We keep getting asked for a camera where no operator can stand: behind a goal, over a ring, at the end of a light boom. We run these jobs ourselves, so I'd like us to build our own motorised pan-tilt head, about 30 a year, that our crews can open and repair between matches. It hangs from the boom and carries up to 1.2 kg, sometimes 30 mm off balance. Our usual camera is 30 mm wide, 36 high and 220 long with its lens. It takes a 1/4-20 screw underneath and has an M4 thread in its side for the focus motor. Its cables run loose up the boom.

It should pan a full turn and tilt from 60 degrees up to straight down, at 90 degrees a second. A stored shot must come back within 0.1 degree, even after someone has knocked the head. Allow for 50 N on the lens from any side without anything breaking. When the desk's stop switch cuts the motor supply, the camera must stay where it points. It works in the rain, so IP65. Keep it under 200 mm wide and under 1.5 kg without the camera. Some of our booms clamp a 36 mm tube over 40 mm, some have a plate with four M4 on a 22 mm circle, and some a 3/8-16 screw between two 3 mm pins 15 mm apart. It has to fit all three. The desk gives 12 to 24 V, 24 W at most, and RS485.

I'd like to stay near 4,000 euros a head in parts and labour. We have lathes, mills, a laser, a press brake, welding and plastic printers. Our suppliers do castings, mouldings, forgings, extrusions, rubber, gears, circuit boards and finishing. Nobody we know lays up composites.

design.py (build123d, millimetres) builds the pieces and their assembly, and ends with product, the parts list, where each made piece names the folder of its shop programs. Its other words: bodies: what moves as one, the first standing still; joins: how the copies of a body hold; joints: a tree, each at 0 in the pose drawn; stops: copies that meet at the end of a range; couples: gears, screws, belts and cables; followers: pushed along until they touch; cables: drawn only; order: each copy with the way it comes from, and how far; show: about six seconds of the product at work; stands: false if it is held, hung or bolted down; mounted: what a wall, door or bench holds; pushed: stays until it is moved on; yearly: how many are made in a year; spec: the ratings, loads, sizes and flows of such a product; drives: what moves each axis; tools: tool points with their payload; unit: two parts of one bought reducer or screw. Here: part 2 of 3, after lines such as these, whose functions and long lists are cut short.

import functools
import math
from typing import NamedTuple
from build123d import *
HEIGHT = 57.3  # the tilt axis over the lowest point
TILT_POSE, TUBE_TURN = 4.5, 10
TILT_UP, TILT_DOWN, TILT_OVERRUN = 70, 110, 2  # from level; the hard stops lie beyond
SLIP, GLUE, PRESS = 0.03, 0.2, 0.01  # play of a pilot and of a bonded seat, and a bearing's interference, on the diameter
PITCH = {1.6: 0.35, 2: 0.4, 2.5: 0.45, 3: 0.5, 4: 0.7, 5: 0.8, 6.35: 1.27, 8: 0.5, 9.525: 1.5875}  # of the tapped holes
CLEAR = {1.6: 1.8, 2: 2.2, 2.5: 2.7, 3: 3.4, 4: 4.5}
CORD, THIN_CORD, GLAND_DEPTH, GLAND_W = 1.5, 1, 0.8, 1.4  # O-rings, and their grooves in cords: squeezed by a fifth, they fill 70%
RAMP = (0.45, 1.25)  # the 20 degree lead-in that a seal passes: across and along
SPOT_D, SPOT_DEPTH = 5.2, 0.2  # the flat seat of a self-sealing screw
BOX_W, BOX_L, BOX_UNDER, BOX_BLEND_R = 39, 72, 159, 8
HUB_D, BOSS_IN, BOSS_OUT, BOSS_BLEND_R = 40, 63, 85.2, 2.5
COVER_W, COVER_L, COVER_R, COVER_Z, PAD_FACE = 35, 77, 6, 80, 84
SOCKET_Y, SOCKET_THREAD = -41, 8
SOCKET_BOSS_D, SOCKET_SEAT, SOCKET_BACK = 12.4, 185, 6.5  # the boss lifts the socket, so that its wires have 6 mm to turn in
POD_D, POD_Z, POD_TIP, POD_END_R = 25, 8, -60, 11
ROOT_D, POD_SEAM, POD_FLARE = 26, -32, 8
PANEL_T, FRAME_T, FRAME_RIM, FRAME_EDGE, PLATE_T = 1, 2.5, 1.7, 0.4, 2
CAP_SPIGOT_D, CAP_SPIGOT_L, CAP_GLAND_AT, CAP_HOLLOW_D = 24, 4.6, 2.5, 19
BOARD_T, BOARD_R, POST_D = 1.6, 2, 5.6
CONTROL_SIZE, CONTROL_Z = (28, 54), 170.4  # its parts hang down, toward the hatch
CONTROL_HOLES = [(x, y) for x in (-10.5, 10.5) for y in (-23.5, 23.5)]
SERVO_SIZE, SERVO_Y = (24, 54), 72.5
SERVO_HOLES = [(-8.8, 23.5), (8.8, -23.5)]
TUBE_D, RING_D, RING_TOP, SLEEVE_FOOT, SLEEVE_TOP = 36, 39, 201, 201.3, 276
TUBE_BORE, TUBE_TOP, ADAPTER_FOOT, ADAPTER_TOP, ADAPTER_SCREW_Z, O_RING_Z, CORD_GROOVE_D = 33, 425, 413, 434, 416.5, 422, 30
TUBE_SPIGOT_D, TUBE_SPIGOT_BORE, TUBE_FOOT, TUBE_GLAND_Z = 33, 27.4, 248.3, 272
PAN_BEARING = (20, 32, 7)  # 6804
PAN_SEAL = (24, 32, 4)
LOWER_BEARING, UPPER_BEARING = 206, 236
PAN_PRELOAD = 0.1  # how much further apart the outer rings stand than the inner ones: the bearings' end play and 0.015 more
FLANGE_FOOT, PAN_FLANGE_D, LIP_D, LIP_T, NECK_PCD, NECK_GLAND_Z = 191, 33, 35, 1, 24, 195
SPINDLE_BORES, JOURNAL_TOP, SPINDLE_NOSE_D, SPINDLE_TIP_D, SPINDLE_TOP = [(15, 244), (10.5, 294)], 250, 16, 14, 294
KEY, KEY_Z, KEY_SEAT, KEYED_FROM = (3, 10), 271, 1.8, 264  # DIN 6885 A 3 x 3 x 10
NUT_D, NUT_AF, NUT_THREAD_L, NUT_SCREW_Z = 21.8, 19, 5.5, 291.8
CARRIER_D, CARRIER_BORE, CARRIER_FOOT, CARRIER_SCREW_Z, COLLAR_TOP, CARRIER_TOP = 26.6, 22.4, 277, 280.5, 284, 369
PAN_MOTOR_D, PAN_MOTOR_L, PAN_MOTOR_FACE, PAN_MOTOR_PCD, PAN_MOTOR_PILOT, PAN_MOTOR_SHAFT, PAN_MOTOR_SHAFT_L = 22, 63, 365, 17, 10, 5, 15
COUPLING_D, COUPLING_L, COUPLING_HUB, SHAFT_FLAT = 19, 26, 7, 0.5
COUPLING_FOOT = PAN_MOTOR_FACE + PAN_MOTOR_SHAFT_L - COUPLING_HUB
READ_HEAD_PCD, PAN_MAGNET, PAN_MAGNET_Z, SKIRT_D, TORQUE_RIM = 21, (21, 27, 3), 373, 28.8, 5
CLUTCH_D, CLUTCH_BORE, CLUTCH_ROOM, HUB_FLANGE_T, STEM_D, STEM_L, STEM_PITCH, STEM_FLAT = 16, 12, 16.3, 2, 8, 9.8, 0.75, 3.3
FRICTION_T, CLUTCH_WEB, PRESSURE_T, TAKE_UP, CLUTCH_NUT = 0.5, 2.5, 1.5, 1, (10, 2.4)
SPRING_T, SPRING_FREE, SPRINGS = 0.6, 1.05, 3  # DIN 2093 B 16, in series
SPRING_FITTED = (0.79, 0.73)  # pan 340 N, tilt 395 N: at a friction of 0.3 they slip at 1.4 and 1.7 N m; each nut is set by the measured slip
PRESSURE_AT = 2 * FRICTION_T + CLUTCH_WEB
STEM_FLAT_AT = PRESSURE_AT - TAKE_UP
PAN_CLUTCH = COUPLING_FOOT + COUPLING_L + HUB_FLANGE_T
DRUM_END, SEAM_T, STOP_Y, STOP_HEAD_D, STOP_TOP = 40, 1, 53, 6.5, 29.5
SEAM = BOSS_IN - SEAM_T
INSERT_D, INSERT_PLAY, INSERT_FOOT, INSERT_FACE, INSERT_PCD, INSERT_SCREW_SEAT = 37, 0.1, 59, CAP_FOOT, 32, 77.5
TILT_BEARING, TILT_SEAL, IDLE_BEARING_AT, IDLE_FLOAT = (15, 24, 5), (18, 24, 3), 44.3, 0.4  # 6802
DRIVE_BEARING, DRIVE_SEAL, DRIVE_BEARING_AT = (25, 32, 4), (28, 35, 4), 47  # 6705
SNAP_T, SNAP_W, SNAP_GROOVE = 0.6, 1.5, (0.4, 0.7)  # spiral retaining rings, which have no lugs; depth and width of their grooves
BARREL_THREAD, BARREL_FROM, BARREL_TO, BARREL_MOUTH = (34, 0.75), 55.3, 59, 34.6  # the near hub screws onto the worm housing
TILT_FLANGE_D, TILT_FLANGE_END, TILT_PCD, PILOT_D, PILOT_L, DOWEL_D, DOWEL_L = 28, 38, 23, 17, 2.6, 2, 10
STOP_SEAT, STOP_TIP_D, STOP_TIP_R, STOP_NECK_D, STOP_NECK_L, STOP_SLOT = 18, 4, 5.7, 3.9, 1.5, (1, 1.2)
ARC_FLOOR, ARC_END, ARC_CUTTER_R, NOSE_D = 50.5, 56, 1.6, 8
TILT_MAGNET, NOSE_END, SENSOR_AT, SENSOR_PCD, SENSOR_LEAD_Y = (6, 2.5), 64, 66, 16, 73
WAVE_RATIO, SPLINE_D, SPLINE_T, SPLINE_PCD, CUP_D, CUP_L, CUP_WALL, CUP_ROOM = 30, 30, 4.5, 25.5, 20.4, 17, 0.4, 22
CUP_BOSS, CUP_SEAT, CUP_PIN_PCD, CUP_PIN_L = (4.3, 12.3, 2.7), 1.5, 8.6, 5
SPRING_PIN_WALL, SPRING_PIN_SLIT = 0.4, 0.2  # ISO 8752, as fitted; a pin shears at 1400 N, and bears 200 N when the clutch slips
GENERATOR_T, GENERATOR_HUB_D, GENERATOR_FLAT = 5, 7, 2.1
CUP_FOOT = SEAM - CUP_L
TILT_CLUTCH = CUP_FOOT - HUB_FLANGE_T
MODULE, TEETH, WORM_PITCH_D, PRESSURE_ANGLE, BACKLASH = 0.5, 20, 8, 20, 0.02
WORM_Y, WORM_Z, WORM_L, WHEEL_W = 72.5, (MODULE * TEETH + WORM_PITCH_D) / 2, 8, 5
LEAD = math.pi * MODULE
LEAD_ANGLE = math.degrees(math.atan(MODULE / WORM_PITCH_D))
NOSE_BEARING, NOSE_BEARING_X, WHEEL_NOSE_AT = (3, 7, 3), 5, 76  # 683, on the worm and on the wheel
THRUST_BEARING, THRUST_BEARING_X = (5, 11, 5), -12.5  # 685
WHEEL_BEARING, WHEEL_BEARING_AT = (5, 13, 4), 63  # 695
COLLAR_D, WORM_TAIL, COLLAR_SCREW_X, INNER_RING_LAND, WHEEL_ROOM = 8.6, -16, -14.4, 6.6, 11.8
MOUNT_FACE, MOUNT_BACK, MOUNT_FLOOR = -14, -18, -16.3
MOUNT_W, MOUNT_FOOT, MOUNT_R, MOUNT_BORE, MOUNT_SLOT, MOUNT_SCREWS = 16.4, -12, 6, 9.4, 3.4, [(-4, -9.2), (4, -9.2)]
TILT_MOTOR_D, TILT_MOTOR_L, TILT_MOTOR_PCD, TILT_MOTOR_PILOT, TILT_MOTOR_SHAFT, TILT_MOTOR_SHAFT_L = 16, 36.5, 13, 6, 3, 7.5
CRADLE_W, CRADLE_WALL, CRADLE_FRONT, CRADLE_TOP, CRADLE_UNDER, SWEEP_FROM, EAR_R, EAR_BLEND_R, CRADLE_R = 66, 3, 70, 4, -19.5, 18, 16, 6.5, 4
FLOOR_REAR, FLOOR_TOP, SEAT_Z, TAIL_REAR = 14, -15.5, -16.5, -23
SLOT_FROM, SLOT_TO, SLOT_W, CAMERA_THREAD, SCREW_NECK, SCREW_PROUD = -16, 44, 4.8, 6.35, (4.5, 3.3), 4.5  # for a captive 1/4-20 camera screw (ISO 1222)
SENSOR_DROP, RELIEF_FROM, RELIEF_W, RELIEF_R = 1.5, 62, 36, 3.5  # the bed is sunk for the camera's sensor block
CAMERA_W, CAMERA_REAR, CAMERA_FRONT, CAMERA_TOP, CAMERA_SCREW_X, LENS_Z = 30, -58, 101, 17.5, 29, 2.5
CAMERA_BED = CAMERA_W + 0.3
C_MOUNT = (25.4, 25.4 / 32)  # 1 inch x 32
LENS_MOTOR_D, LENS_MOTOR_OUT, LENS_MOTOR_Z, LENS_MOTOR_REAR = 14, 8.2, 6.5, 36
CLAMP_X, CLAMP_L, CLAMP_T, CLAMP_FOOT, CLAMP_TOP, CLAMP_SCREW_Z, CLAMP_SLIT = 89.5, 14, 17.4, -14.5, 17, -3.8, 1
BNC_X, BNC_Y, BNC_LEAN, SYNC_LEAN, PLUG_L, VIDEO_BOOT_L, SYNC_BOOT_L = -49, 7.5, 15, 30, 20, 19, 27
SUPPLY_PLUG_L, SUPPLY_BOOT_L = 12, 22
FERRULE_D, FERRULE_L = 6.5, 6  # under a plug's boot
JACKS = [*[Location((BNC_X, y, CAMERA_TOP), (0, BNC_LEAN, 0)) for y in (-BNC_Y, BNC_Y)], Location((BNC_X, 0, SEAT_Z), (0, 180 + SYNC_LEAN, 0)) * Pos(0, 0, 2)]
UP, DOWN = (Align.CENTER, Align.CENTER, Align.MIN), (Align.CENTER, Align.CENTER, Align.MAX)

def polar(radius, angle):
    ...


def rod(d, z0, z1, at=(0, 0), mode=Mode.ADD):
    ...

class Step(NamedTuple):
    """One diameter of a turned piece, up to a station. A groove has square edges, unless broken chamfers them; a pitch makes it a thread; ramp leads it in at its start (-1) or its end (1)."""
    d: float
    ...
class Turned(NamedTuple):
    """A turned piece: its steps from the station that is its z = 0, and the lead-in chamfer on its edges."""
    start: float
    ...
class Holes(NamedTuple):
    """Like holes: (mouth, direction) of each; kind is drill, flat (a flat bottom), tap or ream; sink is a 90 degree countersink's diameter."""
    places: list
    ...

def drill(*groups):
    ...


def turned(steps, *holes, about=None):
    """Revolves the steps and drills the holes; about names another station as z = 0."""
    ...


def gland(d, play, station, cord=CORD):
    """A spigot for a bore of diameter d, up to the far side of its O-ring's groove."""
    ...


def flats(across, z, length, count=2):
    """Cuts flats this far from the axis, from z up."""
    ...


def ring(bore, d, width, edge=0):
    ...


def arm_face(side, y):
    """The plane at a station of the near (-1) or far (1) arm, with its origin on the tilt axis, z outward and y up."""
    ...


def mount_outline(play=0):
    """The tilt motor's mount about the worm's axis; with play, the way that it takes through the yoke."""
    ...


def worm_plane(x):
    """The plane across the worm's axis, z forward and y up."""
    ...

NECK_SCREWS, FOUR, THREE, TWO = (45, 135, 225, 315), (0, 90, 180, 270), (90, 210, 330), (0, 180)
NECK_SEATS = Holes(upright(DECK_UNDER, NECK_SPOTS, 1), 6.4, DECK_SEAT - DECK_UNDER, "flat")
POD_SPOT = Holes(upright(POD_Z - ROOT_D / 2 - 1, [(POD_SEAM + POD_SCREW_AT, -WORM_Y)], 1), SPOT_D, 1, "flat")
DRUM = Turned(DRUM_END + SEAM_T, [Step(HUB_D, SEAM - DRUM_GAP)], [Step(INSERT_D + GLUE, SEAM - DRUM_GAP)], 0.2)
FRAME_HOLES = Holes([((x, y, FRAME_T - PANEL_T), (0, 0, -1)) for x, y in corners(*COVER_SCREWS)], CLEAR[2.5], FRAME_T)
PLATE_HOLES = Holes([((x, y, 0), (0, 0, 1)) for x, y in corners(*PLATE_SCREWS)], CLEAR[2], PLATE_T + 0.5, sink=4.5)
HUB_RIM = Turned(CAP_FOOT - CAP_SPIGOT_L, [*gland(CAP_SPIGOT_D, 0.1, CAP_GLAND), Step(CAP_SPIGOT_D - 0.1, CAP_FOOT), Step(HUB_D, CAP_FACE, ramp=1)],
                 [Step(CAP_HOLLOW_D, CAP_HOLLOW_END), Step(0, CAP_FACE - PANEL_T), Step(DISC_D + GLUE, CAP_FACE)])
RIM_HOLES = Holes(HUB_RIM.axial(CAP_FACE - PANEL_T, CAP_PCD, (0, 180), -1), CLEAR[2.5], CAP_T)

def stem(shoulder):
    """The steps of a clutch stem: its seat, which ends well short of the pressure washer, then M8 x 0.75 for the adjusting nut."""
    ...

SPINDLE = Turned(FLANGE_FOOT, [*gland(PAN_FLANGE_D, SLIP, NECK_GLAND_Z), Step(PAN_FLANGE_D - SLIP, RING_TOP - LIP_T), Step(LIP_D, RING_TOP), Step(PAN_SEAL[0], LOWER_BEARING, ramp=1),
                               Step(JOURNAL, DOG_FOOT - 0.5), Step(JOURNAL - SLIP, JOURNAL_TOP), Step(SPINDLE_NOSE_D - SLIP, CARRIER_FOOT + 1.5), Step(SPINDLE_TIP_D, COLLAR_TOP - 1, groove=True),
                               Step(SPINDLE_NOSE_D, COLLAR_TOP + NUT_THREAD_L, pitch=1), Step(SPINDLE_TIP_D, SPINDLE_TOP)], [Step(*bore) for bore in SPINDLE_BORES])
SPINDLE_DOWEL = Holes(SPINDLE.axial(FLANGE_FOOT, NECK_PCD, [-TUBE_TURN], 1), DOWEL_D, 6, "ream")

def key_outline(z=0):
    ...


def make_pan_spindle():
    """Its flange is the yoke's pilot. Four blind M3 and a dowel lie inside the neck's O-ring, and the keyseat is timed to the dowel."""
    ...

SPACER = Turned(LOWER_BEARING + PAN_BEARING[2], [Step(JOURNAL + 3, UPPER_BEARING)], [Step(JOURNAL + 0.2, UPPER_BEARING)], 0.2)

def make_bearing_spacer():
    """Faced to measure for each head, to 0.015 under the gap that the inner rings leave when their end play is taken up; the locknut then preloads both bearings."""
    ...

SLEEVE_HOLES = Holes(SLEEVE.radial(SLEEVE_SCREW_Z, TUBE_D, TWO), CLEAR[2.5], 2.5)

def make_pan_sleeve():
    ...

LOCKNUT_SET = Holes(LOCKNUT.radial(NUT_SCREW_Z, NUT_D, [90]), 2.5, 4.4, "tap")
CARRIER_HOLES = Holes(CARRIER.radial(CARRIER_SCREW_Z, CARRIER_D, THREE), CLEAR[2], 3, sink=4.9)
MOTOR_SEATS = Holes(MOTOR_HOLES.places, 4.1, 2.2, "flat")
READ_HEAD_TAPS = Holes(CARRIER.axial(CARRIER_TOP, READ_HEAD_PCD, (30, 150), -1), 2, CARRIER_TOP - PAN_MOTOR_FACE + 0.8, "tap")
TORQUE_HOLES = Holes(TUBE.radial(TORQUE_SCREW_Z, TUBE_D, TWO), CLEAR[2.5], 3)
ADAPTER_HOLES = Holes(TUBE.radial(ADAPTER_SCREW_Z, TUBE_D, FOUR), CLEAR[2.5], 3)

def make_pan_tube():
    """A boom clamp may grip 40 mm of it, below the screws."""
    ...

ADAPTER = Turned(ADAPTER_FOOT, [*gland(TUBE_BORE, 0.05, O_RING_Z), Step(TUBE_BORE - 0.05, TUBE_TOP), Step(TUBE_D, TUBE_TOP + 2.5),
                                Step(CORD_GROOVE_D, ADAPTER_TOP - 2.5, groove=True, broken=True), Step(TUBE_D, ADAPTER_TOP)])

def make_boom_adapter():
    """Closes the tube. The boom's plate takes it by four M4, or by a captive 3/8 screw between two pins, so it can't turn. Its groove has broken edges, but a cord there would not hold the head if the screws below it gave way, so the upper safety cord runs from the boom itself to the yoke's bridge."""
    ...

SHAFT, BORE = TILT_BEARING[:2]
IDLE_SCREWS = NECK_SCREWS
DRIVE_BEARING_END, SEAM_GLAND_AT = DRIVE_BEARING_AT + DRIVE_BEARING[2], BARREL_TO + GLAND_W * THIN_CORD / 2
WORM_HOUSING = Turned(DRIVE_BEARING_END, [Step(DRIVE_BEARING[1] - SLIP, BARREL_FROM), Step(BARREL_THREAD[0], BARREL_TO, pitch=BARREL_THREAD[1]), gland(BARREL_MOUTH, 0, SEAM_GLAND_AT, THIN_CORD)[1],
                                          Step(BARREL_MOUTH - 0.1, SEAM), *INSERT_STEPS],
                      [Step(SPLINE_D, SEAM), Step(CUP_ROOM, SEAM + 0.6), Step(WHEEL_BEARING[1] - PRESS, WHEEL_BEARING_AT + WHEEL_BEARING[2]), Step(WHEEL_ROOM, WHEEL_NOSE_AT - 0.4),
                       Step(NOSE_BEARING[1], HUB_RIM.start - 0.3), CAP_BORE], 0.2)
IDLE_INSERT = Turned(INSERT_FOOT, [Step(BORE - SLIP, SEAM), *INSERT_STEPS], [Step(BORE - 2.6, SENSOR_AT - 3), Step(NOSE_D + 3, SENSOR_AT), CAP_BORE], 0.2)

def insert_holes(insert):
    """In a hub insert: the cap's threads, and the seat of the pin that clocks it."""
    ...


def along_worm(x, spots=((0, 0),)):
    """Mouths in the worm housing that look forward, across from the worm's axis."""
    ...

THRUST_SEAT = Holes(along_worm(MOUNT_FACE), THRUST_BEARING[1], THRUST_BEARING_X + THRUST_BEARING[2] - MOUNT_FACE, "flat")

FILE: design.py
WORM_ROOM = Holes(along_worm(MOUNT_FACE), WORM_PITCH_D + 2 * MODULE + 0.6, NOSE_BEARING_X - MOUNT_FACE, "flat")
NOSE_SEAT = Holes(along_worm(MOUNT_FACE), NOSE_BEARING[1], NOSE_BEARING_X + NOSE_BEARING[2] + 0.4 - MOUNT_FACE, "ream")
MOUNT_TAPS = Holes(along_worm(MOUNT_FACE, MOUNT_SCREWS), 2, 4.7, "tap")
SPLINE_SCREWS = (20, 110, 200, 290)
SPLINE_TAPS = Holes(WORM_HOUSING.axial(SEAM, SPLINE_PCD, SPLINE_SCREWS, 1), 2, 4.2, "tap")
POCKET_W, POCKET_FOOT = MOUNT_W + 0.6, WORM_Z + MOUNT_FOOT - 0.4


def mount_pocket():
    """The pocket for the motor mount as (up, outward); it is open at the top."""
    with BuildSketch() as pocket, Locations((POCKET_FOOT, WORM_Y - WORM_HOUSING.start)):
        RectangleRounded(HUB_D / 2 + MOUNT_R, POCKET_W, MOUNT_R, align=(Align.MIN, Align.CENTER))
    return pocket.sketch


def make_worm_housing():
    """The near hub's insert: its rim is the outer seam ring. It holds the bearings of worm and wheel, and the circular spline."""
    with BuildPart() as housing:
        WORM_HOUSING.revolve()
        extrude(Plane.YZ.offset(MOUNT_FACE) * mount_pocket(), -HUB_D / 2, mode=Mode.SUBTRACT)
        drill(*insert_holes(WORM_HOUSING), SPLINE_TAPS, THRUST_SEAT, WORM_ROOM, NOSE_SEAT, MOUNT_TAPS)
    return housing.part


SENSOR_TAPS = Holes(IDLE_INSERT.axial(SENSOR_AT, SENSOR_PCD, TWO, -1), 2, 3.8, "tap")
SENSOR_LEAD_HOLE = Holes(IDLE_INSERT.radial(SENSOR_LEAD_Y, INSERT_D, [90]), 8, 8)
HUB_HOLES = Holes(IDLE_INSERT.axial(INSERT_FACE, INSERT_PCD, IDLE_SCREWS, -1), CLEAR[2], INSERT_FACE - SEAM + 0.3)
HUB_SEATS = Holes(HUB_HOLES.places, 4.1, INSERT_FACE - INSERT_SCREW_SEAT, "flat")


def make_idle_insert():
    """The far hub's insert, with a web for the tilt encoder."""
    return turned(IDLE_INSERT, *insert_holes(IDLE_INSERT), HUB_HOLES, HUB_SEATS, SENSOR_TAPS, SENSOR_LEAD_HOLE)


BEARING_END, IDLE_SNAP_AT = IDLE_BEARING_AT + TILT_BEARING[2], IDLE_BEARING_AT - IDLE_FLOAT - SNAP_GROOVE[1]
BARREL_END = SEAM - 0.2  # it nips the bearing's outer ring before it meets the seam ring
DRIVE_HOUSING = Turned(DRUM_END, [Step(HUB_D, DRUM.start), Step(INSERT_D, BARREL_END)],
                       [Step(DRIVE_SEAL[1] - PRESS, DRUM_END + DRIVE_SEAL[2] + 0.4), Step(DRIVE_BEARING[1] - 1.6, DRIVE_BEARING_AT), Step(DRIVE_BEARING[1], BARREL_FROM - 1.6),
                        Step(BARREL_THREAD[0] - BARREL_THREAD[1], BARREL_FROM - 0.4), Step(BARREL_THREAD[0], BARREL_TO - 0.2, pitch=BARREL_THREAD[1]), Step(BARREL_MOUTH, BARREL_END, ramp=1)], 0.2)
IDLE_HOUSING = Turned(DRUM_END, [Step(HUB_D, DRUM.start), Step(INSERT_D, DRUM.start + 2), Step(BORE + 4, BEARING_END - 0.8, groove=True), Step(INSERT_D, SEAM)],
                      [Step(BORE, IDLE_SNAP_AT), Step(BORE + 2 * SNAP_GROOVE[0], IDLE_SNAP_AT + SNAP_GROOVE[1], groove=True), Step(BORE, BEARING_END + IDLE_FLOAT), Step(SHAFT + 4, BEARING_END + 0.8),
                       Step(SHAFT + 1, INSERT_FOOT - 0.5), Step(BORE, SEAM - GLAND_DEPTH * CORD), Step(BORE + 2 * GLAND_W * CORD, SEAM)], 0.2)  # the last step takes an O-ring, inside the screws
STOP_SPOT = Holes(IDLE_HOUSING.radial(STOP_Y, INSERT_D, [90]), STOP_HEAD_D + 0.5, INSERT_D / 2 - STOP_SEAT, "flat")
STOP_GLAND = Holes(STOP_SPOT.places, STOP_NECK_D + 1.6 * THIN_CORD, STOP_SPOT.depth + STOP_NECK_L, "flat")
STOP_TAP = Holes(STOP_SPOT.places, 5, 12.5, "tap")
HOUSING_TAPS = Holes(IDLE_HOUSING.axial(SEAM, INSERT_PCD, IDLE_SCREWS, -1), 2, 5.5, "tap")


def make_drive_bearing_housing():
    """Lies inside the near drum; its rim is the inner seam ring. It screws onto the worm housing, and carries no torque."""
    return turned(DRIVE_HOUSING)


def make_idle_bearing_housing():
    """Its bearing floats between a shoulder and a retaining ring."""
    return turned(IDLE_HOUSING, HOUSING_TAPS, STOP_SPOT, STOP_GLAND, STOP_TAP)


FLANGE_FACE, WEB_END = CRADLE_W / 2, TILT_CLUTCH - FRICTION_T
PILOT_SEAT = Step(PILOT_D, FLANGE_FACE + PILOT_L)
DRIVE_SHAFT = Turned(FLANGE_FACE, [Step(DRIVE_SEAL[0], DRIVE_BEARING_AT - 1.5, ramp=1), Step(DRIVE_SEAL[0] - 2 * RAMP[0], DRIVE_BEARING_AT), Step(DRIVE_BEARING[0] + PRESS, DRIVE_BEARING_END),
                                   Step(DRIVE_BEARING[0] - 2 * SNAP_GROOVE[0], DRIVE_BEARING_END + SNAP_GROOVE[1], groove=True), Step(DRIVE_BEARING[0] - SLIP, DRIVE_BEARING_END + 2.2)],
                     [PILOT_SEAT, Step(CLUTCH_ROOM, WEB_END - CLUTCH_WEB), Step(CLUTCH_BORE, WEB_END), Step(CUP_ROOM, DRIVE_BEARING_END + 2.2, ramp=1)], 0.2)
IDLE_SHAFT = Turned(FLANGE_FACE, [Step(TILT_FLANGE_D, TILT_FLANGE_END), Step(TILT_SEAL[0], IDLE_BEARING_AT, ramp=1), Step(SHAFT + PRESS, ARC_END), Step(NOSE_D, NOSE_END)],
                    [PILOT_SEAT, Step(SHAFT - 4, BEARING_END - 2), Step(0, NOSE_END)], 0.2)
MAGNET_SEAT = Holes([((0, 0, IDLE_SHAFT.length), (0, 0, -1))], TILT_MAGNET[0] + 0.1, TILT_MAGNET[1], "flat")
# The two flanges' screws are set off from each other, so that a key reaches them through the opposite wall of the cradle.
DRIVE_BOLTS, IDLE_BOLTS, TILT_DOWEL = NECK_SCREWS, FOUR, 112.5


def flange_holes(angles):
    """Four M3 on a circle, and a dowel."""
    through = TILT_FLANGE_END - FLANGE_FACE
    return Holes(DRIVE_SHAFT.axial(FLANGE_FACE, TILT_PCD, angles, 1), 3, through + 1, "tap"), Holes(DRIVE_SHAFT.axial(FLANGE_FACE, TILT_PCD, [TILT_DOWEL], 1), DOWEL_D, through + 0.3, "ream")


def make_drive_shaft():
    """A cup round the flexspline; the clutch grips its web."""
    return turned(DRIVE_SHAFT, *flange_holes(DRIVE_BOLTS))


TILT_HUB_GLAND = -(HUB_FLANGE_T + CUP_SEAT) / 2
TILT_HUB = Turned(-HUB_FLANGE_T - CUP_SEAT, [*gland(CUP_ROOM, SLIP, TILT_HUB_GLAND, THIN_CORD), Step(CUP_ROOM - SLIP, 0), *stem(0)], [Step(CUP_BOSS[1], -HUB_FLANGE_T), Step(0, STEM_L)], 0.2)
CUP_TAP = Holes([((0, 0, CUP_SEAT), (0, 0, 1))], 4, 5.7, "tap")
CUP_PINS = Holes(TILT_HUB.axial(-HUB_FLANGE_T, CUP_PIN_PCD, (90, 270), 1), DOWEL_D, CUP_PIN_L / 2, "ream")


def make_tilt_clutch_hub():
    """The flexspline is centred in its recess and screwed to it; two spring pins take the torque without play, and give where the holes are out of line.
    Its rim and its seat centre it in the drive shaft, and an O-ring keeps the gear's grease off the clutch."""
    with BuildPart() as hub:
        TILT_HUB.revolve()
        flats(STEM_FLAT, STEM_FLAT_AT - TILT_HUB.start, STEM_L)
        drill(CUP_TAP, CUP_PINS)
    return hub.part


ARC_ENDS = (90 - TILT_DOWN - TILT_OVERRUN, 90 + TILT_UP + TILT_OVERRUN)


def arc_slot_outline():
    """The arc that the stop screw's tip runs in."""
    with BuildSketch() as slot:
        for angle in ARC_ENDS:
            Rectangle(SHAFT, STOP_TIP_D, rotation=angle, align=(Align.MIN, Align.CENTER))
        Polygon((0, 0), *[polar(SHAFT, ARC_ENDS[0] + k * (ARC_ENDS[1] - ARC_ENDS[0]) / 4) for k in range(5)], align=None)
        Circle(SHAFT / 2 + 2.4, mode=Mode.INTERSECT)
        Circle(NOSE_D / 2 + 0.1, mode=Mode.SUBTRACT)
        fillet(slot.vertices().filter_by(lambda v: math.hypot(v.X, v.Y) < NOSE_D / 2 + 0.2 and v.Y < 0), ARC_CUTTER_R)
    return slot.sketch


def make_idle_shaft():
    with BuildPart() as shaft:
        IDLE_SHAFT.revolve()
        extrude(Pos(0, 0, ARC_FLOOR - IDLE_SHAFT.start) * arc_slot_outline(), ARC_END - ARC_FLOOR, dir=(0, 0, 1), mode=Mode.SUBTRACT)
        drill(MAGNET_SEAT, *flange_holes(IDLE_BOLTS))
    return shaft.part


STOP_SCREW = Turned(STOP_TIP_R, [Step(STOP_TIP_D, SHAFT / 2 + 0.8), Step(5, STOP_SEAT - STOP_NECK_L, pitch=PITCH[5]), Step(STOP_NECK_D, STOP_SEAT, groove=True),
                                 Step(STOP_HEAD_D, STOP_TOP - 5), Step(STOP_HEAD_D - 1, STOP_TOP - 4, groove=True), Step(STOP_HEAD_D, STOP_TOP)])


def make_stop_screw():
    """The post on the far drum. It is hardened, and an O-ring on its neck seals it."""
    with BuildPart() as screw:
        STOP_SCREW.revolve()
        with Locations((0, 0, STOP_SCREW.length)):
            Box(2 * STOP_HEAD_D, *STOP_SLOT, align=DOWN, mode=Mode.SUBTRACT)
    return screw.part


# ---------------------------------------------------------------- worm stage

WORM_D, WORM_ROOT = WORM_PITCH_D + 2 * MODULE, WORM_PITCH_D - 2.5 * MODULE
THRUST_SHOULDER = THRUST_BEARING_X + THRUST_BEARING[2]
WORM = Turned(WORM_TAIL, [Step(THRUST_BEARING[0] - SLIP, THRUST_BEARING_X), Step(THRUST_BEARING[0], THRUST_SHOULDER), Step(INNER_RING_LAND, THRUST_SHOULDER + 1), Step(WORM_ROOT - 0.45, -WORM_L / 2, groove=True),
                          Step(WORM_D, WORM_L / 2), Step(NOSE_BEARING[0] + 1.2, NOSE_BEARING_X), Step(NOSE_BEARING[0] - 0.02, NOSE_BEARING_X + NOSE_BEARING[2])], edge=0.2)
WORM_BORE = Holes([((0, 0, 0), (0, 0, 1))], TILT_MOTOR_SHAFT, 6, "ream")
GROOVE_AT = -WORM_TAIL - 0.75 * LEAD  # where the groove crosses +x, so that it faces the wheel's top tooth
WORM_CROSS = Holes(WORM.radial(COLLAR_SCREW_X, THRUST_BEARING[0], [90]), 2.1, 2)


def worm_gap(d):
    """The width of the worm's groove at a diameter."""
    return LEAD / 2 + BACKLASH + (d - WORM_PITCH_D) * math.tan(math.radians(PRESSURE_ANGLE))


def make_worm():
    """Single start, right-handed, with a lead angle of 3.6 degrees; it runs in grease, and the motor's shaft goes into its tail."""
    with BuildPart() as groove:
        with BuildSketch(Plane.XZ):
            Polygon(*[(d / 2, way * worm_gap(d) / 2) for d, way in ((WORM_ROOT, -1), (WORM_D + 0.2, -1), (WORM_D + 0.2, 1), (WORM_ROOT, 1))], align=None)
        sweep(path=Edge.make_helix(LEAD, LEAD, WORM_PITCH_D / 2), is_frenet=True)
    with BuildPart() as worm:
        WORM.revolve()
        for turn in range(7):
            add(Pos(0, 0, GROOVE_AT + (turn - 3) * LEAD) * groove.part, mode=Mode.SUBTRACT)
        drill(WORM_BORE, WORM_CROSS)
    return worm.part


GENERATOR_AT, TEETH_AT = SEAM - GENERATOR_T, WORM_Y - WHEEL_W / 2
WHEEL_BLANK = Turned(GENERATOR_AT + 0.3, [Step(WHEEL_BEARING[0], WHEEL_BEARING_AT + WHEEL_BEARING[2]), Step(INNER_RING_LAND, TEETH_AT), Step(MODULE * (TEETH + 2), TEETH_AT + WHEEL_W),
                                          Step(NOSE_BEARING[0] + 1.2, WHEEL_NOSE_AT), Step(NOSE_BEARING[0] - 0.02, WHEEL_NOSE_AT + NOSE_BEARING[2])], edge=0.2)
WHEEL_TAP = Holes([((0, 0, 0), (0, 0, 1))], 2.5, 6, "tap")
WHEEL_FLAT_L = WHEEL_BEARING_AT - WHEEL_BLANK.start
WHEEL_LEAD = math.pi * MODULE * TEETH / math.tan(math.radians(LEAD_ANGLE))


def make_worm_wheel():
    """Cut on its shaft, whose flat drives the wave generator; it carries 0.03 N m at the rated load. A tooth points along y at half width."""
    pitch_r, angle = MODULE * TEETH / 2, math.radians(PRESSURE_ANGLE)
    base_r, root_r, tip_r, twist = pitch_r * math.cos(angle), pitch_r - 1.25 * MODULE, pitch_r + MODULE, 360 * WHEEL_W / WHEEL_LEAD
    involute = lambda a: math.tan(a) - a
    half = lambda r: math.degrees((LEAD / 2 - BACKLASH) / (2 * pitch_r) + involute(angle) - involute(math.acos(min(base_r / r, 1))))
    radii = [base_r + (tip_r - base_r) * k / 4 for k in range(5)]
    with BuildSketch() as teeth:
        with BuildLine():
            for k in range(TEETH):
                mid, after = (90 - twist / 2 + 360 * n / TEETH for n in (k, k + 1))
                Spline(*[polar(r, mid - half(r)) for r in radii])
                ThreePointArc(*[polar(tip_r, mid + way * half(tip_r)) for way in (-1, 0, 1)])
                Spline(*[polar(r, mid + half(r)) for r in radii[::-1]])
                ThreePointArc(polar(base_r, mid + half(base_r)), polar(root_r, (mid + after) / 2), polar(base_r, after - half(base_r)))
        make_face()
    with BuildPart() as wheel:
        WHEEL_BLANK._replace(outside=[step._replace(d=min(step.d, INNER_RING_LAND)) for step in WHEEL_BLANK.outside]).revolve()
        add(Pos(0, 0, TEETH_AT - WHEEL_BLANK.start) * Solid.extrude_linear_with_rotation(teeth.face(), (0, 0, 0), (0, 0, WHEEL_W), twist))
        flats(GENERATOR_FLAT, 0, WHEEL_FLAT_L, 1)
        drill(WHEEL_TAP)
    return wheel.part


COLLAR = Turned(WORM_TAIL, [Step(COLLAR_D, THRUST_BEARING_X - 0.3), Step(INNER_RING_LAND, THRUST_BEARING_X)], [Step(THRUST_BEARING[0], THRUST_BEARING_X)], 0.1)
COLLAR_TAP = Holes(COLLAR.radial(COLLAR_SCREW_X, COLLAR_D, [90]), 2, 2.7, "tap")


def make_worm_collar():
    """Bonded to the worm against the thrust bearing; its set screw goes through the worm onto the motor's flat."""
    return turned(COLLAR, COLLAR_TAP)


MOUNT_T, MOUNT_WEB, MOUNT_H = MOUNT_FACE - MOUNT_BACK, MOUNT_FLOOR - MOUNT_BACK, THRUST_BEARING_X - 0.1 - MOUNT_BACK
MOUNT_HOLES = Holes([((x, y, MOUNT_T), (0, 0, -1)) for x, y in MOUNT_SCREWS], CLEAR[2], MOUNT_T + 0.5)
TILT_MOTOR_HOLES = Holes([((side * TILT_MOTOR_PCD / 2, 0, MOUNT_WEB), (0, 0, -1)) for side in (-1, 1)], CLEAR[1.6], MOUNT_WEB + 0.5)
TILT_MOTOR_SEAT = Holes([((0, 0, MOUNT_WEB), (0, 0, -1))], TILT_MOTOR_PILOT, MOUNT_WEB + 0.5, "ream")


def make_motor_mount():
    """Carries the tilt motor; its nose pilots in the thrust bearing's seat, just behind the bonded outer ring."""
    with BuildPart() as mount:
        extrude(mount_outline(), MOUNT_T)
        rod(THRUST_BEARING[1] - SLIP, MOUNT_T, MOUNT_H)
        rod(MOUNT_BORE, MOUNT_WEB, MOUNT_H, mode=Mode.SUBTRACT)
        with Locations((0, 0, MOUNT_WEB)):
            Box(2 * MOUNT_W, MOUNT_SLOT, MOUNT_H, align=UP, mode=Mode.SUBTRACT)  # for the motor's screws
            Box(MOUNT_SLOT, MOUNT_W, MOUNT_H, align=(Align.CENTER, Align.MIN, Align.MIN), mode=Mode.SUBTRACT)  # for the key to the collar
        drill(MOUNT_HOLES, TILT_MOTOR_HOLES, TILT_MOTOR_SEAT)
    return mount.part


# ---------------------------------------------------------------- cradle

def cradle_side():
    """A side wall as (forward, up): an ear round the axis, and a belly that sweeps up to it."""
    with BuildSketch() as side:
        Circle(EAR_R)
        belly = math.degrees(math.atan2(CRADLE_UNDER, SWEEP_FROM) - math.acos(EAR_R / math.hypot(SWEEP_FROM, CRADLE_UNDER)))
        Polygon((0, CRADLE_TOP), polar(EAR_R, belly), (SWEEP_FROM, CRADLE_UNDER), (CRADLE_FRONT, CRADLE_UNDER), (CRADLE_FRONT, CRADLE_TOP), align=None)
        for x, radius in ((CRADLE_FRONT, CRADLE_R), (EAR_R, EAR_BLEND_R)):
            fillet(side.vertices().sort_by_distance((x, CRADLE_TOP))[0], radius)
    return side.sketch


def cradle_holes(side):
    """In the near (-1) or far (1) wall: the flange's screws, key holes for the other flange's, and the dowel."""
    mouths = lambda angles: [(tuple(arm_face(side, FLANGE_FACE).from_local_coords(polar(TILT_PCD / 2, a))), (0, -side, 0)) for a in angles]
    return Holes(mouths(DRIVE_BOLTS + IDLE_BOLTS), CLEAR[3], CRADLE_WALL + 0.5), Holes(mouths([TILT_DOWEL]), DOWEL_D, CRADLE_WALL + 0.5, "ream")


def rear_opening():
    """The floor is open on both sides of the bed's tail, which runs back under the axis."""
    with BuildSketch() as opening:
        with Locations((FLOOR_REAR, 0)):
            Rectangle(FLOOR_REAR - TAIL_REAR + 3 * EAR_BLEND_R, CRADLE_W - 2 * CRADLE_WALL, align=(Align.MAX, Align.CENTER))
            Rectangle(FLOOR_REAR - TAIL_REAR, CAMERA_BED, align=(Align.MAX, Align.CENTER), mode=Mode.SUBTRACT)
        fillet(opening.vertices(), EAR_BLEND_R)
    return opening.sketch


def sensor_relief():
    with BuildSketch(Plane.XY.offset(SEAT_Z - SENSOR_DROP - 0.2)) as relief, Locations((RELIEF_FROM, 0)):
        RectangleRounded(CRADLE_FRONT - RELIEF_FROM + 2 * RELIEF_R, RELIEF_W, RELIEF_R, align=(Align.MIN, Align.CENTER))
    return relief.sketch


def camera_slot():
    with BuildSketch() as slot, Locations(((SLOT_FROM + SLOT_TO) / 2, 0)):
        SlotCenterToCenter(SLOT_TO - SLOT_FROM, SLOT_W)
    return slot.sketch


PILOT_HOLE = Holes([((0, -FLANGE_FACE, 0), (0, 1, 0))], PILOT_D, CRADLE_W + 0.3, "ream")
SCREW_ENTRY = Holes([((SLOT_FROM, 0, SEAT_Z), (0, 0, -1))], CAMERA_THREAD, SEAT_Z - CRADLE_UNDER + 2.6, "tap")  # the camera screw's only way into its slot
WALL_FACE, BUSH_END = FLANGE_FACE - CRADLE_WALL, PILOT_SEAT.to - 0.1
PILOT_BUSH = Turned(WALL_FACE - 2.5, [Step(PILOT_D - SLIP, WALL_FACE - 1.4), Step(PILOT_D - 2, WALL_FACE - 0.4, groove=True), Step(PILOT_D - SLIP, BUSH_END)], [Step(0, WALL_FACE), Step(PILOT_D - 4, BUSH_END)])


def make_cradle():
    """About the tilt axis, level. It slides between the flanges, and a bush through each wall centres it on its shaft."""
    with BuildPart() as cradle:
        extrude(Plane.XZ * cradle_side(), FLANGE_FACE, both=True)
        with Locations((TAIL_REAR, 0, CRADLE_UNDER)):
            Box(SWEEP_FROM - TAIL_REAR, CAMERA_BED, SEAT_Z - CRADLE_UNDER, align=(Align.MIN, Align.CENTER, Align.MIN))
        for width, floor in ((CRADLE_W - 2 * CRADLE_WALL, FLOOR_TOP), (CAMERA_BED, SEAT_Z)):
            with Locations((0, 0, floor)):
                Box(3 * CRADLE_FRONT, width, CRADLE_W, align=UP, mode=Mode.SUBTRACT)
        for opening in (rear_opening(), camera_slot()):
            extrude(opening, CRADLE_UNDER - 1, dir=(0, 0, 1), mode=Mode.SUBTRACT)
        extrude(sensor_relief(), CRADLE_R, mode=Mode.SUBTRACT)
        for side in (-1, 1):
            drill(*cradle_holes(side))
        drill(PILOT_HOLE, SCREW_ENTRY)
    return cradle.part


def make_pilot_bush():
    """A closed cup, which also caps the tilt clutch. Low-strength retaining compound keeps and seals it; it is levered out by its groove."""
    return turned(PILOT_BUSH)


def clamp_section():
    """The clamp block as (out from the camera, up)."""
    with BuildSketch() as section:
        with Locations((0, CLAMP_FOOT)):
            Rectangle(CLAMP_T, CLAMP_TOP - CLAMP_FOOT, align=(Align.MIN, Align.MIN))
        chamfer(section.vertices().group_by(Axis.X)[-1], 2)
    return section.sketch


CLAMP_BORE = Holes([((LENS_MOTOR_OUT, LENS_MOTOR_Z, CLAMP_L), (0, 0, -1))], LENS_MOTOR_D, CLAMP_L + 0.3, "flat")
CLAMP_HOLE = Holes([((CLAMP_T, CLAMP_SCREW_Z, CLAMP_L / 2), (-1, 0, 0))], CLEAR[4], CLAMP_T + 0.5)
CLAMP_SEAT = Holes(CLAMP_HOLE.places, 7.5, 4, "flat")


def make_clamp_block():
    """A slit collar: one screw draws it shut on the lens motor and holds it to the camera's side."""
    with BuildPart() as block:
        extrude(clamp_section(), CLAMP_L)
        with Locations((LENS_MOTOR_OUT, CLAMP_FOOT, 0)):
            Box(CLAMP_SLIT, LENS_MOTOR_Z - CLAMP_FOOT, CLAMP_L, align=(Align.CENTER, Align.MIN, Align.MIN), mode=Mode.SUBTRACT)
        drill(CLAMP_BORE, CLAMP_HOLE, CLAMP_SEAT)
    return block.part


# ---------------------------------------------------------------- payload

def make_camera():
    """Slow-motion camera head with its C mount; 1/4-20 thread below, M4 in its side."""
    with BuildPart() as camera:
        with BuildSketch(Plane.YZ.offset(CAMERA_REAR)) as section:
            with Locations((0, SEAT_Z)):
                Rectangle(CAMERA_W, CAMERA_TOP - SEAT_Z, align=(Align.CENTER, Align.MIN))
            chamfer(section.vertices().group_by(Axis.Y)[-1], 1.5)
            with Locations(*[(y * CAMERA_W / 2, CAMERA_TOP - z) for y in (-1, 1) for z in (3.5, 6.5)]):
                Rectangle(1, 1, mode=Mode.SUBTRACT)
        extrude(amount=CLAMP_X - CLAMP_L + 2 - CAMERA_REAR)
        with Locations((CAMERA_FRONT, 0, CAMERA_TOP)):  # the sensor block
            Box(CAMERA_FRONT - CLAMP_X + CLAMP_L - 2, CAMERA_W, CAMERA_TOP - SEAT_Z + SENSOR_DROP, align=(Align.MAX, Align.CENTER, Align.MAX))
        with Locations(Plane((CAMERA_FRONT, 0, LENS_Z), z_dir=(-1, 0, 0))):
            rod(C_MOUNT[0], 0, 6, mode=Mode.SUBTRACT)
        with Locations(Plane((CAMERA_SCREW_X, 0, SEAT_Z))):
            rod(CAMERA_THREAD, 0, 7, mode=Mode.SUBTRACT)
        with Locations(Plane((CLAMP_X, -CAMERA_W / 2, CLAMP_SCREW_Z), z_dir=(0, 1, 0))):
            rod(4, 0, 9, mode=Mode.SUBTRACT)
        with Locations(*JACKS):  # BNC: two video outputs on top, the sync input below
            rod(9.6, -5, 12)
    return camera.part


def make_lens():
    """Wide-angle lens with focus gear and hood, along z from the end of its thread."""
    with BuildPart() as lens:
        Turned(0, [Step(C_MOUNT[0], 4), Step(28, 8), Step(25, 21.5), Step(33, 28.5), Step(27.4, 49), Step(28, 52), Step(26.4, 59), Step(32, 61), Step(40, 66.5)], [Step(0, 59), Step(25, 62), Step(31, 64), Step(36.5, 66.5)]).revolve()
    return lens.part


def make_front_element():
    with BuildPart() as glass:
        with BuildSketch(Plane.XZ):
            with BuildLine():
                Polyline((0, 4), (0, 0), (12.4, 0), (12.4, 1.5))
                TangentArc((0, 4), (12.4, 1.5), tangent=(1, 0))
            make_face()
        revolve(axis=Axis.Z)
    return glass.part


def make_lens_motor():
    """Focus motor with its gear head and pinion, along z from its socket."""
    length = CAMERA_FRONT + 2 - LENS_MOTOR_REAR
    head = turned(Turned(0, [Step(19.6, 12.5), Step(12, 16.5), Step(16.2, 22.5), Step(5, 24)], edge=0.6))
    with BuildPart() as motor:
        Turned(0, [Step(LENS_MOTOR_D - SLIP, length)], [Step(5, 6), Step(0, length)], 0.5).revolve()
        add(Pos(0, 1.4, length - 0.5) * head)
    return motor.part


def ribbed(d, start, end, grooves):
    """The steps of a plug's grip."""
    width = (end - start) / (2 * grooves + 1)
    return [Step(d - 0.5 * (k % 2), start + (k + 1) * width, groove=bool(k % 2)) for k in range(2 * grooves + 1)]

def make_lens_motor_plug():
    """Slim push-pull plug, along z from the lens motor's socket."""
    return turned(Turned(-6, [Step(5, 0), Step(7.4, 8), *ribbed(7.8, 8, 17, 5), Step(6.4, 19), *ribbed(7.4, 19, 25, 2)]))


def make_bnc_plug():
    return turned(Turned(0, [Step(14.3, 5), Step(13, 9), Step(14.3, 14), Step(10, PLUG_L), Step(FERRULE_D, PLUG_L + FERRULE_L)], [Step(9.6, 9), Step(0, PLUG_L + FERRULE_L)], 0.5))


def boot(d, length, tip_d, taper, shoulder=0):
    """A plug's strain relief; it may step in before its taper."""
    with BuildPart() as sleeve:
        rod(d, 0, length - taper)
        if shoulder:
            chamfer(sleeve.edges().sort_by(Axis.Z)[-1], shoulder)
        with Locations((0, 0, length - taper)):
            Cone(d / 2 - shoulder, tip_d / 2, taper, align=UP)
        rod(FERRULE_D, 0, FERRULE_L + 1, mode=Mode.SUBTRACT)
    return sleeve.part


# ---------------------------------------------------------------- bought parts

def screw(d, length, head):
    """A hexagon-socket screw: cap (ISO 4762), button (ISO 7380), countersunk (ISO 10642) or set (ISO 4026)."""
    across, high, key = {"cap": {1.6: (3, 1.6, 1.5), 2: (3.8, 2, 1.5), 2.5: (4.5, 2.5, 2), 3: (5.5, 3, 2.5), 4: (7, 4, 3)}, "button": {2.5: (4.7, 1.4, 1.5), 3: (5.7, 1.65, 2), 4: (7.6, 2.2, 2.5)},
                         "countersunk": {2: (4.48, 0, 1.3)}, "set": {2: (2, 0, 0.9), 2.5: (2.5, 0, 1.3), 3: (3, 0, 1.5)}}[head][d]
    with BuildPart() as bolt:
        rod(d, -length, 0)
        chamfer(bolt.edges().sort_by(Axis.Z)[0], 0.12 * d)
        if head == "countersunk":
            Cone(d / 2, across / 2, (across - d) / 2, align=DOWN)
        elif high:
            rod(across, 0, high)
            fillet(bolt.edges().sort_by(Axis.Z)[-1], 0.85 * high if head == "button" else 0.08 * d)
        with BuildSketch(Plane.XY.offset(high)):
            RegularPolygon(key / 2, 6, major_radius=False)
        extrude(amount=-0.45 * d, mode=Mode.SUBTRACT)
    return bolt.part


def nut(d, across_flats, height):
    with BuildPart() as hexagon:
        with BuildSketch():
            RegularPolygon(across_flats / 2, 6, major_radius=False, rotation=30)
            Circle(d / 2, mode=Mode.SUBTRACT)
        extrude(amount=height)
    return hexagon.part


def dowel(d, length):
    return turned(Turned(0, [Step(d, length)], edge=0.1 * d))


def spring_pin(d, length):
    """A slotted spring pin, squeezed to its hole; its slit looks along y."""
    with BuildPart() as pin:
        Turned(0, [Step(d, length)], edge=0.1 * d).revolve()
        rod(d - 2 * SPRING_PIN_WALL, 0, length, mode=Mode.SUBTRACT)
        Box(SPRING_PIN_SLIT, d, length, align=(Align.CENTER, Align.MIN, Align.MIN), mode=Mode.SUBTRACT)
    return pin.part


def parallel_key():
    with BuildPart() as key:
        extrude(key_outline(), KEY[0], dir=(1, 0, 0))
    return key.part


def bearing(size):
    """Inner and outer ring of a sealed ball bearing."""
    bore, d, width = size
    parting = bore + 0.32 * (d - bore)
    edge = min(0.3, 0.05 * d / 2)
    return ring(bore, parting, width, edge), ring(parting + 0.4, d, width, edge)


def lip_seal(size):
    """Its lip looks along z, toward the weather."""
    shaft, d, width = size
    with BuildPart() as seal:
        with BuildSketch(Plane.XZ):
            Polygon((d / 2, 0), (d / 2, width), (d / 2 - 1, width), (d / 2 - 1, 1), (shaft / 2 + 1.2, 1), (shaft / 2 + 0.8, width - 0.5), (shaft / 2 - 0.1, width - 0.9), (shaft / 2 + 0.5, 0), align=None)
        revolve(axis=Axis.Z)
    return seal.part


def o_ring(bore, cord=CORD):
    """In the middle of its groove, inside a bore."""
    return Torus(bore / 2 - 0.4 * cord, cord / 2)


def disc_spring(thickness, height):
    """DIN 2093, 16 x 8.2. The bore's edge is on z = 0."""
    with BuildPart() as spring:
        with BuildSketch(Plane.XZ):
            Polygon((4.1, 0), (4.7, 0), (8, height - thickness), (8, height), (7.4, height), (4.1, thickness), align=None)
        revolve(axis=Axis.Z)
    return spring.part


def retaining_ring(groove_d, way):
    """A spiral ring on the floor of its groove: on a shaft (1) or in a bore (-1)."""
    with BuildPart() as clip:
        with BuildSketch():
            for radius, mode in zip(sorted((groove_d / 2, groove_d / 2 + way * SNAP_W), reverse=True), (Mode.ADD, Mode.SUBTRACT)):
                Circle(radius, mode=mode)
            Rectangle(1, groove_d, align=(Align.CENTER, Align.MIN), mode=Mode.SUBTRACT)
        extrude(amount=SNAP_T)
    return clip.part


COUPLING = Turned(0, [Step(COUPLING_D, COUPLING_HUB), *[Step(COUPLING_D - (4 if k % 2 == 0 else 0.4), COUPLING_HUB + (k + 1) * (COUPLING_L - 2 * COUPLING_HUB) / 9, groove=k % 2 == 0) for k in range(9)],
                      Step(COUPLING_D, COUPLING_L)], [Step(PAN_MOTOR_SHAFT, COUPLING_HUB), Step(0, COUPLING_L - COUPLING_HUB), Step(PAN_MOTOR_SHAFT, COUPLING_L)])
COUPLING_TAPS = Holes([place for z in (COUPLING_HUB / 2, COUPLING_L - COUPLING_HUB / 2) for place in COUPLING.radial(z, COUPLING_D, [0])], 3, COUPLING_D / 2 - 1.5, "flat")


def circular_spline():
    spline = Turned(0, [Step(SPLINE_D, SPLINE_T)], [Step(CUP_D + 0.2, SPLINE_T)], 0.2)
    return turned(spline, Holes(spline.axial(0, SPLINE_PCD, [SPLINE_SCREWS[0] + 45 * k for k in range(8)], 1), CLEAR[2], SPLINE_T, "flat"))


def flexspline():
    """A thin cup, from the face of its boss."""
    bore, boss, high = CUP_BOSS
    cup = Turned(0, [Step(boss, high - CUP_WALL), Step(CUP_D, CUP_L)], [Step(bore, high), Step(CUP_D - 2 * CUP_WALL, CUP_L)], 0)
    return turned(cup, Holes(cup.axial(0, CUP_PIN_PCD, (90, 270), 1), DOWEL_D, high, "flat"))


def wave_generator():
    """Cam and thin bearing as one; its bore has a flat."""
    length = WHEEL_BEARING_AT - GENERATOR_AT
    with BuildPart() as generator:
        Turned(0, [Step(CUP_D - 2 * CUP_WALL - 0.2, GENERATOR_T), Step(GENERATOR_HUB_D, length)], edge=0.2).revolve()
        with BuildSketch():
            Circle(WHEEL_BEARING[0] / 2)
            with Locations((GENERATOR_FLAT + 0.01, 0)):
                Rectangle(*WHEEL_BEARING[:2], align=(Align.MIN, Align.CENTER), mode=Mode.SUBTRACT)
        extrude(amount=length, mode=Mode.SUBTRACT)
    return generator.part


def motor(d, length, front, encoder, pilot, pcd, angles, thread, shaft):
    """A motor's case, with its face on z = 0: encoder, motor, and gearhead or front cap."""
    case = Turned(-length, [Step(encoder[0], encoder[1] - length), Step(d - 0.4, -front), Step(d, 0), Step(pilot, 1.4)], [Step(0, -4), Step(shaft + 0.1, 1.4)], 0.2)
    return turned(case, Holes(case.axial(0, pcd, angles, -1), thread, 4, "flat"), about=0)


def motor_shaft(d, length):
    with BuildPart() as output:
        rod(d, -3.9, length)
        flats(d / 2 - SHAFT_FLAT, 2, length, 1)
    return output.part


def pan_read_head():
    with BuildPart() as head:
        with BuildSketch():
            Circle(CARRIER_D / 2)
            Circle(PAN_MOTOR_PILOT / 2 + 2, mode=Mode.SUBTRACT)
            with Locations(*[at[:2] for at, _ in READ_HEAD_TAPS.places]):
                Circle(CLEAR[2] / 2, mode=Mode.SUBTRACT)
        extrude(amount=BOARD_T)
        with Locations((0, 0, BOARD_T)), PolarLocations(PAN_MAGNET[0] / 2 + 1, 3, start_angle=90):
            Box(3, 3, 1, align=UP)
    return head.part


def tilt_encoder():
    """Its chip looks down at the magnet; a side-entry socket stands on its back."""
    with BuildPart() as encoder:
        with BuildSketch():
            Circle(CAP_SPIGOT_D / 2 - 1)
            with PolarLocations(SENSOR_PCD / 2, 2):
                Circle(CLEAR[2] / 2, mode=Mode.SUBTRACT)
        extrude(amount=BOARD_T)
        Box(5, 4.4, 1, align=DOWN)
        with Locations((0, -2, BOARD_T)):
            Box(10.8, 5, 4.3, align=UP)
    return encoder.part


def supply_socket():
    """Six-pin push-pull panel socket, M8 x 0.5, with its own seal under the flange and potted wires; z = 0 is the face of its boss."""
    return turned(Turned(-SOCKET_BACK, [Step(5.5, -5), Step(SOCKET_THREAD, 0), Step(11.5, 2), Step(8.8, 8)], edge=0.2), about=0)


def supply_plug():
    return turned(Turned(0, [*ribbed(13.4, 0, 7.5, 4), Step(11.5, SUPPLY_PLUG_L), Step(FERRULE_D, SUPPLY_PLUG_L + FERRULE_L)], [Step(8.8, 6), Step(0, SUPPLY_PLUG_L + FERRULE_L)], 0.5))


def camera_screw():
    """1/4-20 thumb screw; its neck runs in the cradle's slot, which its thread can't pass."""
    with BuildPart() as thumb:
        rod(15, 0, 9)
        fillet(thumb.edges().sort_by(Axis.Z)[-1], 2)
        with PolarLocations(7.9, 18):
            Cylinder(0.8, 9, align=UP, mode=Mode.SUBTRACT)
        rod(SCREW_NECK[0], -SCREW_NECK[1], 0)
        rod(CAMERA_THREAD, CRADLE_UNDER - SEAT_Z - SCREW_PROUD, -SCREW_NECK[1])
    return thumb.part


# ---------------------------------------------------------------- places

HEAD, FLIP = Pos(0, 0, HEIGHT), Rot(180, 0, 0)
PAN = HEAD * Rot(0, 0, TUBE_TURN)
TILTED = HEAD * Rot(0, TILT_POSE, 0)
HUBS = NEAR, FAR = [HEAD * arm_face(side, 0).location for side in (-1, 1)]
SHAFTS = NEAR_SHAFT, FAR_SHAFT = [TILTED * arm_face(side, 0).location for side in (-1, 1)]
WORM_AXIS = HEAD * worm_plane(0).location
CLUTCHES = [PAN * Pos(0, 0, PAN_CLUTCH), NEAR_SHAFT * Pos(0, 0, TILT_CLUTCH) * FLIP]
LENS = TILTED * Pos(CAMERA_FRONT - 4, 0, LENS_Z) * Rot(0, 90, 0)
LENS_MOTOR = TILTED * Plane((LENS_MOTOR_REAR, -CAMERA_W / 2 - LENS_MOTOR_OUT, LENS_MOTOR_Z), x_dir=(0, 0, 1), z_dir=(1, 0, 0)).location
CLAMP = TILTED * Plane((CLAMP_X + CLAMP_L / 2, -CAMERA_W / 2, 0), x_dir=(0, -1, 0), z_dir=(-1, 0, 0)).location
BNC = [TILTED * jack * Pos(0, 0, 3) for jack in JACKS]
SOCKET = HEAD * Pos(0, SOCKET_Y, SOCKET_SEAT)
POD = HEAD * Pos(POD_SEAM, -WORM_Y, POD_Z) * Rot(0, -90, 0)
CONTROL = HEAD * Pos(0, 0, CONTROL_Z + BOARD_T) * Rot(0, 180, 0)


def at(frame, station):
    return frame * Pos(0, 0, station)


def seats(frame, holes, sunk=0):
    """A screw's place in each hole: it points along the hole, and bears this far inside the mouth."""
    return [frame * Plane(Vector(mouth) + Vector(along) * sunk, z_dir=-Vector(along)).location for mouth, along in holes.places]


GENERATOR_WASHER, CUP_WASHER = (2.7, 6, 0.5), (4.3, 9, 0.8)  # ISO 7089
SEATS = {
    "Neck screw": seats(HEAD, NECK_SEATS, NECK_SEATS.depth),
    "Sleeve screw": seats(at(PAN, SLEEVE_FOOT), SLEEVE_HOLES, SPOT_DEPTH),
    "Torque screw": seats(at(PAN, TUBE_FOOT), TORQUE_HOLES, SPOT_DEPTH),
    "Adapter screw": seats(at(PAN, TUBE_FOOT), ADAPTER_HOLES, SPOT_DEPTH),
    "Pod screw": seats(HEAD, POD_SPOT, POD_SPOT.depth),
    "Carrier screw": seats(at(PAN, CARRIER_FOOT), CARRIER_HOLES, 0.21),
    "Pan motor screw": seats(at(PAN, CARRIER_FOOT), MOTOR_SEATS, MOTOR_SEATS.depth),
    "Read head screw": seats(at(PAN, CARRIER_FOOT), READ_HEAD_TAPS, -BOARD_T),
    "Hub screw": seats(at(FAR, INSERT_FOOT), HUB_SEATS, HUB_SEATS.depth),
    "Tilt motor screw": seats(at(WORM_AXIS, MOUNT_BACK), TILT_MOTOR_HOLES),
    "Mount screw": seats(at(NEAR, WORM_HOUSING.start), MOUNT_TAPS, -MOUNT_T),
    "Spline screw": seats(at(NEAR, WORM_HOUSING.start), SPLINE_TAPS, -SPLINE_T),
    "Generator screw": [at(NEAR, GENERATOR_AT - GENERATOR_WASHER[2]) * FLIP],
    "Flexspline screw": [at(NEAR_SHAFT, CUP_FOOT + CUP_BOSS[2] + CUP_WASHER[2])],
    "Encoder screw": seats(at(FAR, INSERT_FOOT), SENSOR_TAPS, -BOARD_T),
    "Cap screw": [seat for hub in HUBS for seat in seats(at(hub, HUB_RIM.start), RIM_HOLES, -PANEL_T)],
    "Cover screw": [seat for hub in HUBS for seat in seats(hub * Pos(0, COVER_Z, PAD_FACE), FRAME_HOLES, -PANEL_T)],
    "Plate screw": seats(at(HEAD, BOX_UNDER - PLATE_T), PLATE_HOLES, 0.01),
    "Board screw": [HEAD * Pos(x, y, CONTROL_Z) * FLIP for x, y in CONTROL_HOLES] + [hub * Pos(x, COVER_Z + z, SERVO_Y + BOARD_T) for hub in HUBS for x, z in SERVO_HOLES],
    "Flange screw": [seat for shaft, angles in zip(SHAFTS, (DRIVE_BOLTS, IDLE_BOLTS)) for seat in seats(at(shaft, DRIVE_SHAFT.start), flange_holes(angles)[0], -CRADLE_WALL)],
    "Clamp screw": seats(CLAMP, CLAMP_SEAT, CLAMP_SEAT.depth),
    "Locknut set screw": seats(at(PAN, COLLAR_TOP), LOCKNUT_SET, (NUT_D - SPINDLE_TIP_D) / 2 - 3),
    "Coupling screw": seats(at(PAN, COUPLING_FOOT), COUPLING_TAPS, (COUPLING_D - PAN_MOTOR_SHAFT) / 2 + SHAFT_FLAT - 6),
    "Collar set screw": seats(at(WORM_AXIS, WORM_TAIL), COLLAR_TAP, (COLLAR_D - TILT_MOTOR_SHAFT) / 2 + SHAFT_FLAT - 3),
}
# Screws, the locknut, the near hub and the clutch nuts go in with medium threadlocker, which also seals the threads under the hub caps.
SCREWS = {  # thread, length, head
    "Neck screw": (3, 10, "cap"), "Sleeve screw": (2.5, 4, "button"), "Torque screw": (2.5, 6, "button"), "Adapter screw": (2.5, 6, "button"), "Pod screw": (2.5, 4, "button"),
    "Carrier screw": (2, 5, "countersunk"), "Pan motor screw": (2, 5, "cap"), "Read head screw": (2, 5, "cap"), "Hub screw": (2, 20, "cap"), "Tilt motor screw": (1.6, 4, "cap"), "Mount screw": (2, 8, "cap"),
    "Spline screw": (2, 8, "cap"), "Generator screw": (2.5, 6, "cap"), "Flexspline screw": (4, 8, "button"), "Encoder screw": (2, 5, "cap"),
    "Cap screw": (2.5, 6, "button"), "Cover screw": (2.5, 8, "button"), "Plate screw": (2, 6, "countersunk"), "Board screw": (2, 5, "cap"), "Flange screw": (3, 8, "button"), "Clamp screw": (4, 20, "cap"),
    "Locknut set screw": (2.5, 3, "set"), "Coupling screw": (3, 6, "set"), "Collar set screw": (2, 3, "set"),
}
SEALING_SCREWS = ("Sleeve screw", "Torque screw", "Adapter screw", "Pod screw")  # their holes lie behind the O-rings, so each has its own in the underside of its head


def copies(places, piece):
    return [place * piece for place in places]


def screws(name):
    return copies(SEATS[name], screw(*SCREWS[name]))


if __name__ == "__main__":
    pan_inner, pan_outer = bearing(PAN_BEARING)
    tilt_inner, tilt_outer = bearing(TILT_BEARING)
    drive_inner, drive_outer = bearing(DRIVE_BEARING)
    wheel_inner, wheel_outer = bearing(WHEEL_BEARING)
    thrust_inner, thrust_outer = bearing(THRUST_BEARING)
    nose_inner, nose_outer = bearing(NOSE_BEARING)
    pan_bearings = [at(PAN, LOWER_BEARING), at(PAN, UPPER_BEARING)]
    nose_bearings = [at(WORM_AXIS, NOSE_BEARING_X), at(NEAR, WHEEL_NOSE_AT)]
    covers = [hub * Pos(0, COVER_Z, PAD_FACE) for hub in HUBS]
    packs = [at(clutch, PRESSURE_AT + PRESSURE_T) for clutch in CLUTCHES]
    springs = [at(pack, (k + 0.5) * fitted) * Rot(180 * (k % 2 == 0), 0, 0) * Pos(0, 0, -SPRING_FREE / 2) for pack, fitted in zip(packs, SPRING_FITTED) for k in range(SPRINGS)]
    dowels = [HEAD * Pos(NECK_PCD / 2, 0, FLANGE_FOOT + SPINDLE_DOWEL.depth - DOWEL_L), *[shaft * Pos(*polar(TILT_PCD / 2, TILT_DOWEL), TILT_FLANGE_END - DOWEL_L) for shaft in SHAFTS]]
    assembly = Compound(children=[
        at(PAN, ADAPTER.start) * make_boom_adapter(),  # Boom adapter-1
        at(PAN, O_RING_Z) * o_ring(TUBE_BORE),  # O-ring-1
        at(PAN, TUBE_FOOT) * make_pan_tube(),  # Pan tube-1
        at(PAN, TUBE_GLAND_Z) * o_ring(TUBE_SPIGOT_D),  # Tube O-ring-1
        at(PAN, SLEEVE_FOOT) * make_pan_sleeve(),  # Pan sleeve-1
        at(PAN, SLEEVE_FOOT + 0.4 + PAN_SEAL[2]) * FLIP * lip_seal(PAN_SEAL),  # Pan seal-1
        *copies([at(pan_bearings[0], -PAN_PRELOAD), pan_bearings[1]], pan_outer),  # Pan bearing outer
        *copies(pan_bearings, pan_inner),  # Pan bearing inner
        at(PAN, SPACER.start) * make_bearing_spacer(),  # Bearing spacer-1
        at(PAN, SPINDLE.start) * make_pan_spindle(),  # Pan spindle-1
        at(PAN, KEY_Z) * parallel_key(),  # Key-1
        at(HEAD, NECK_GLAND_Z) * o_ring(PAN_FLANGE_D),  # Neck O-ring-1
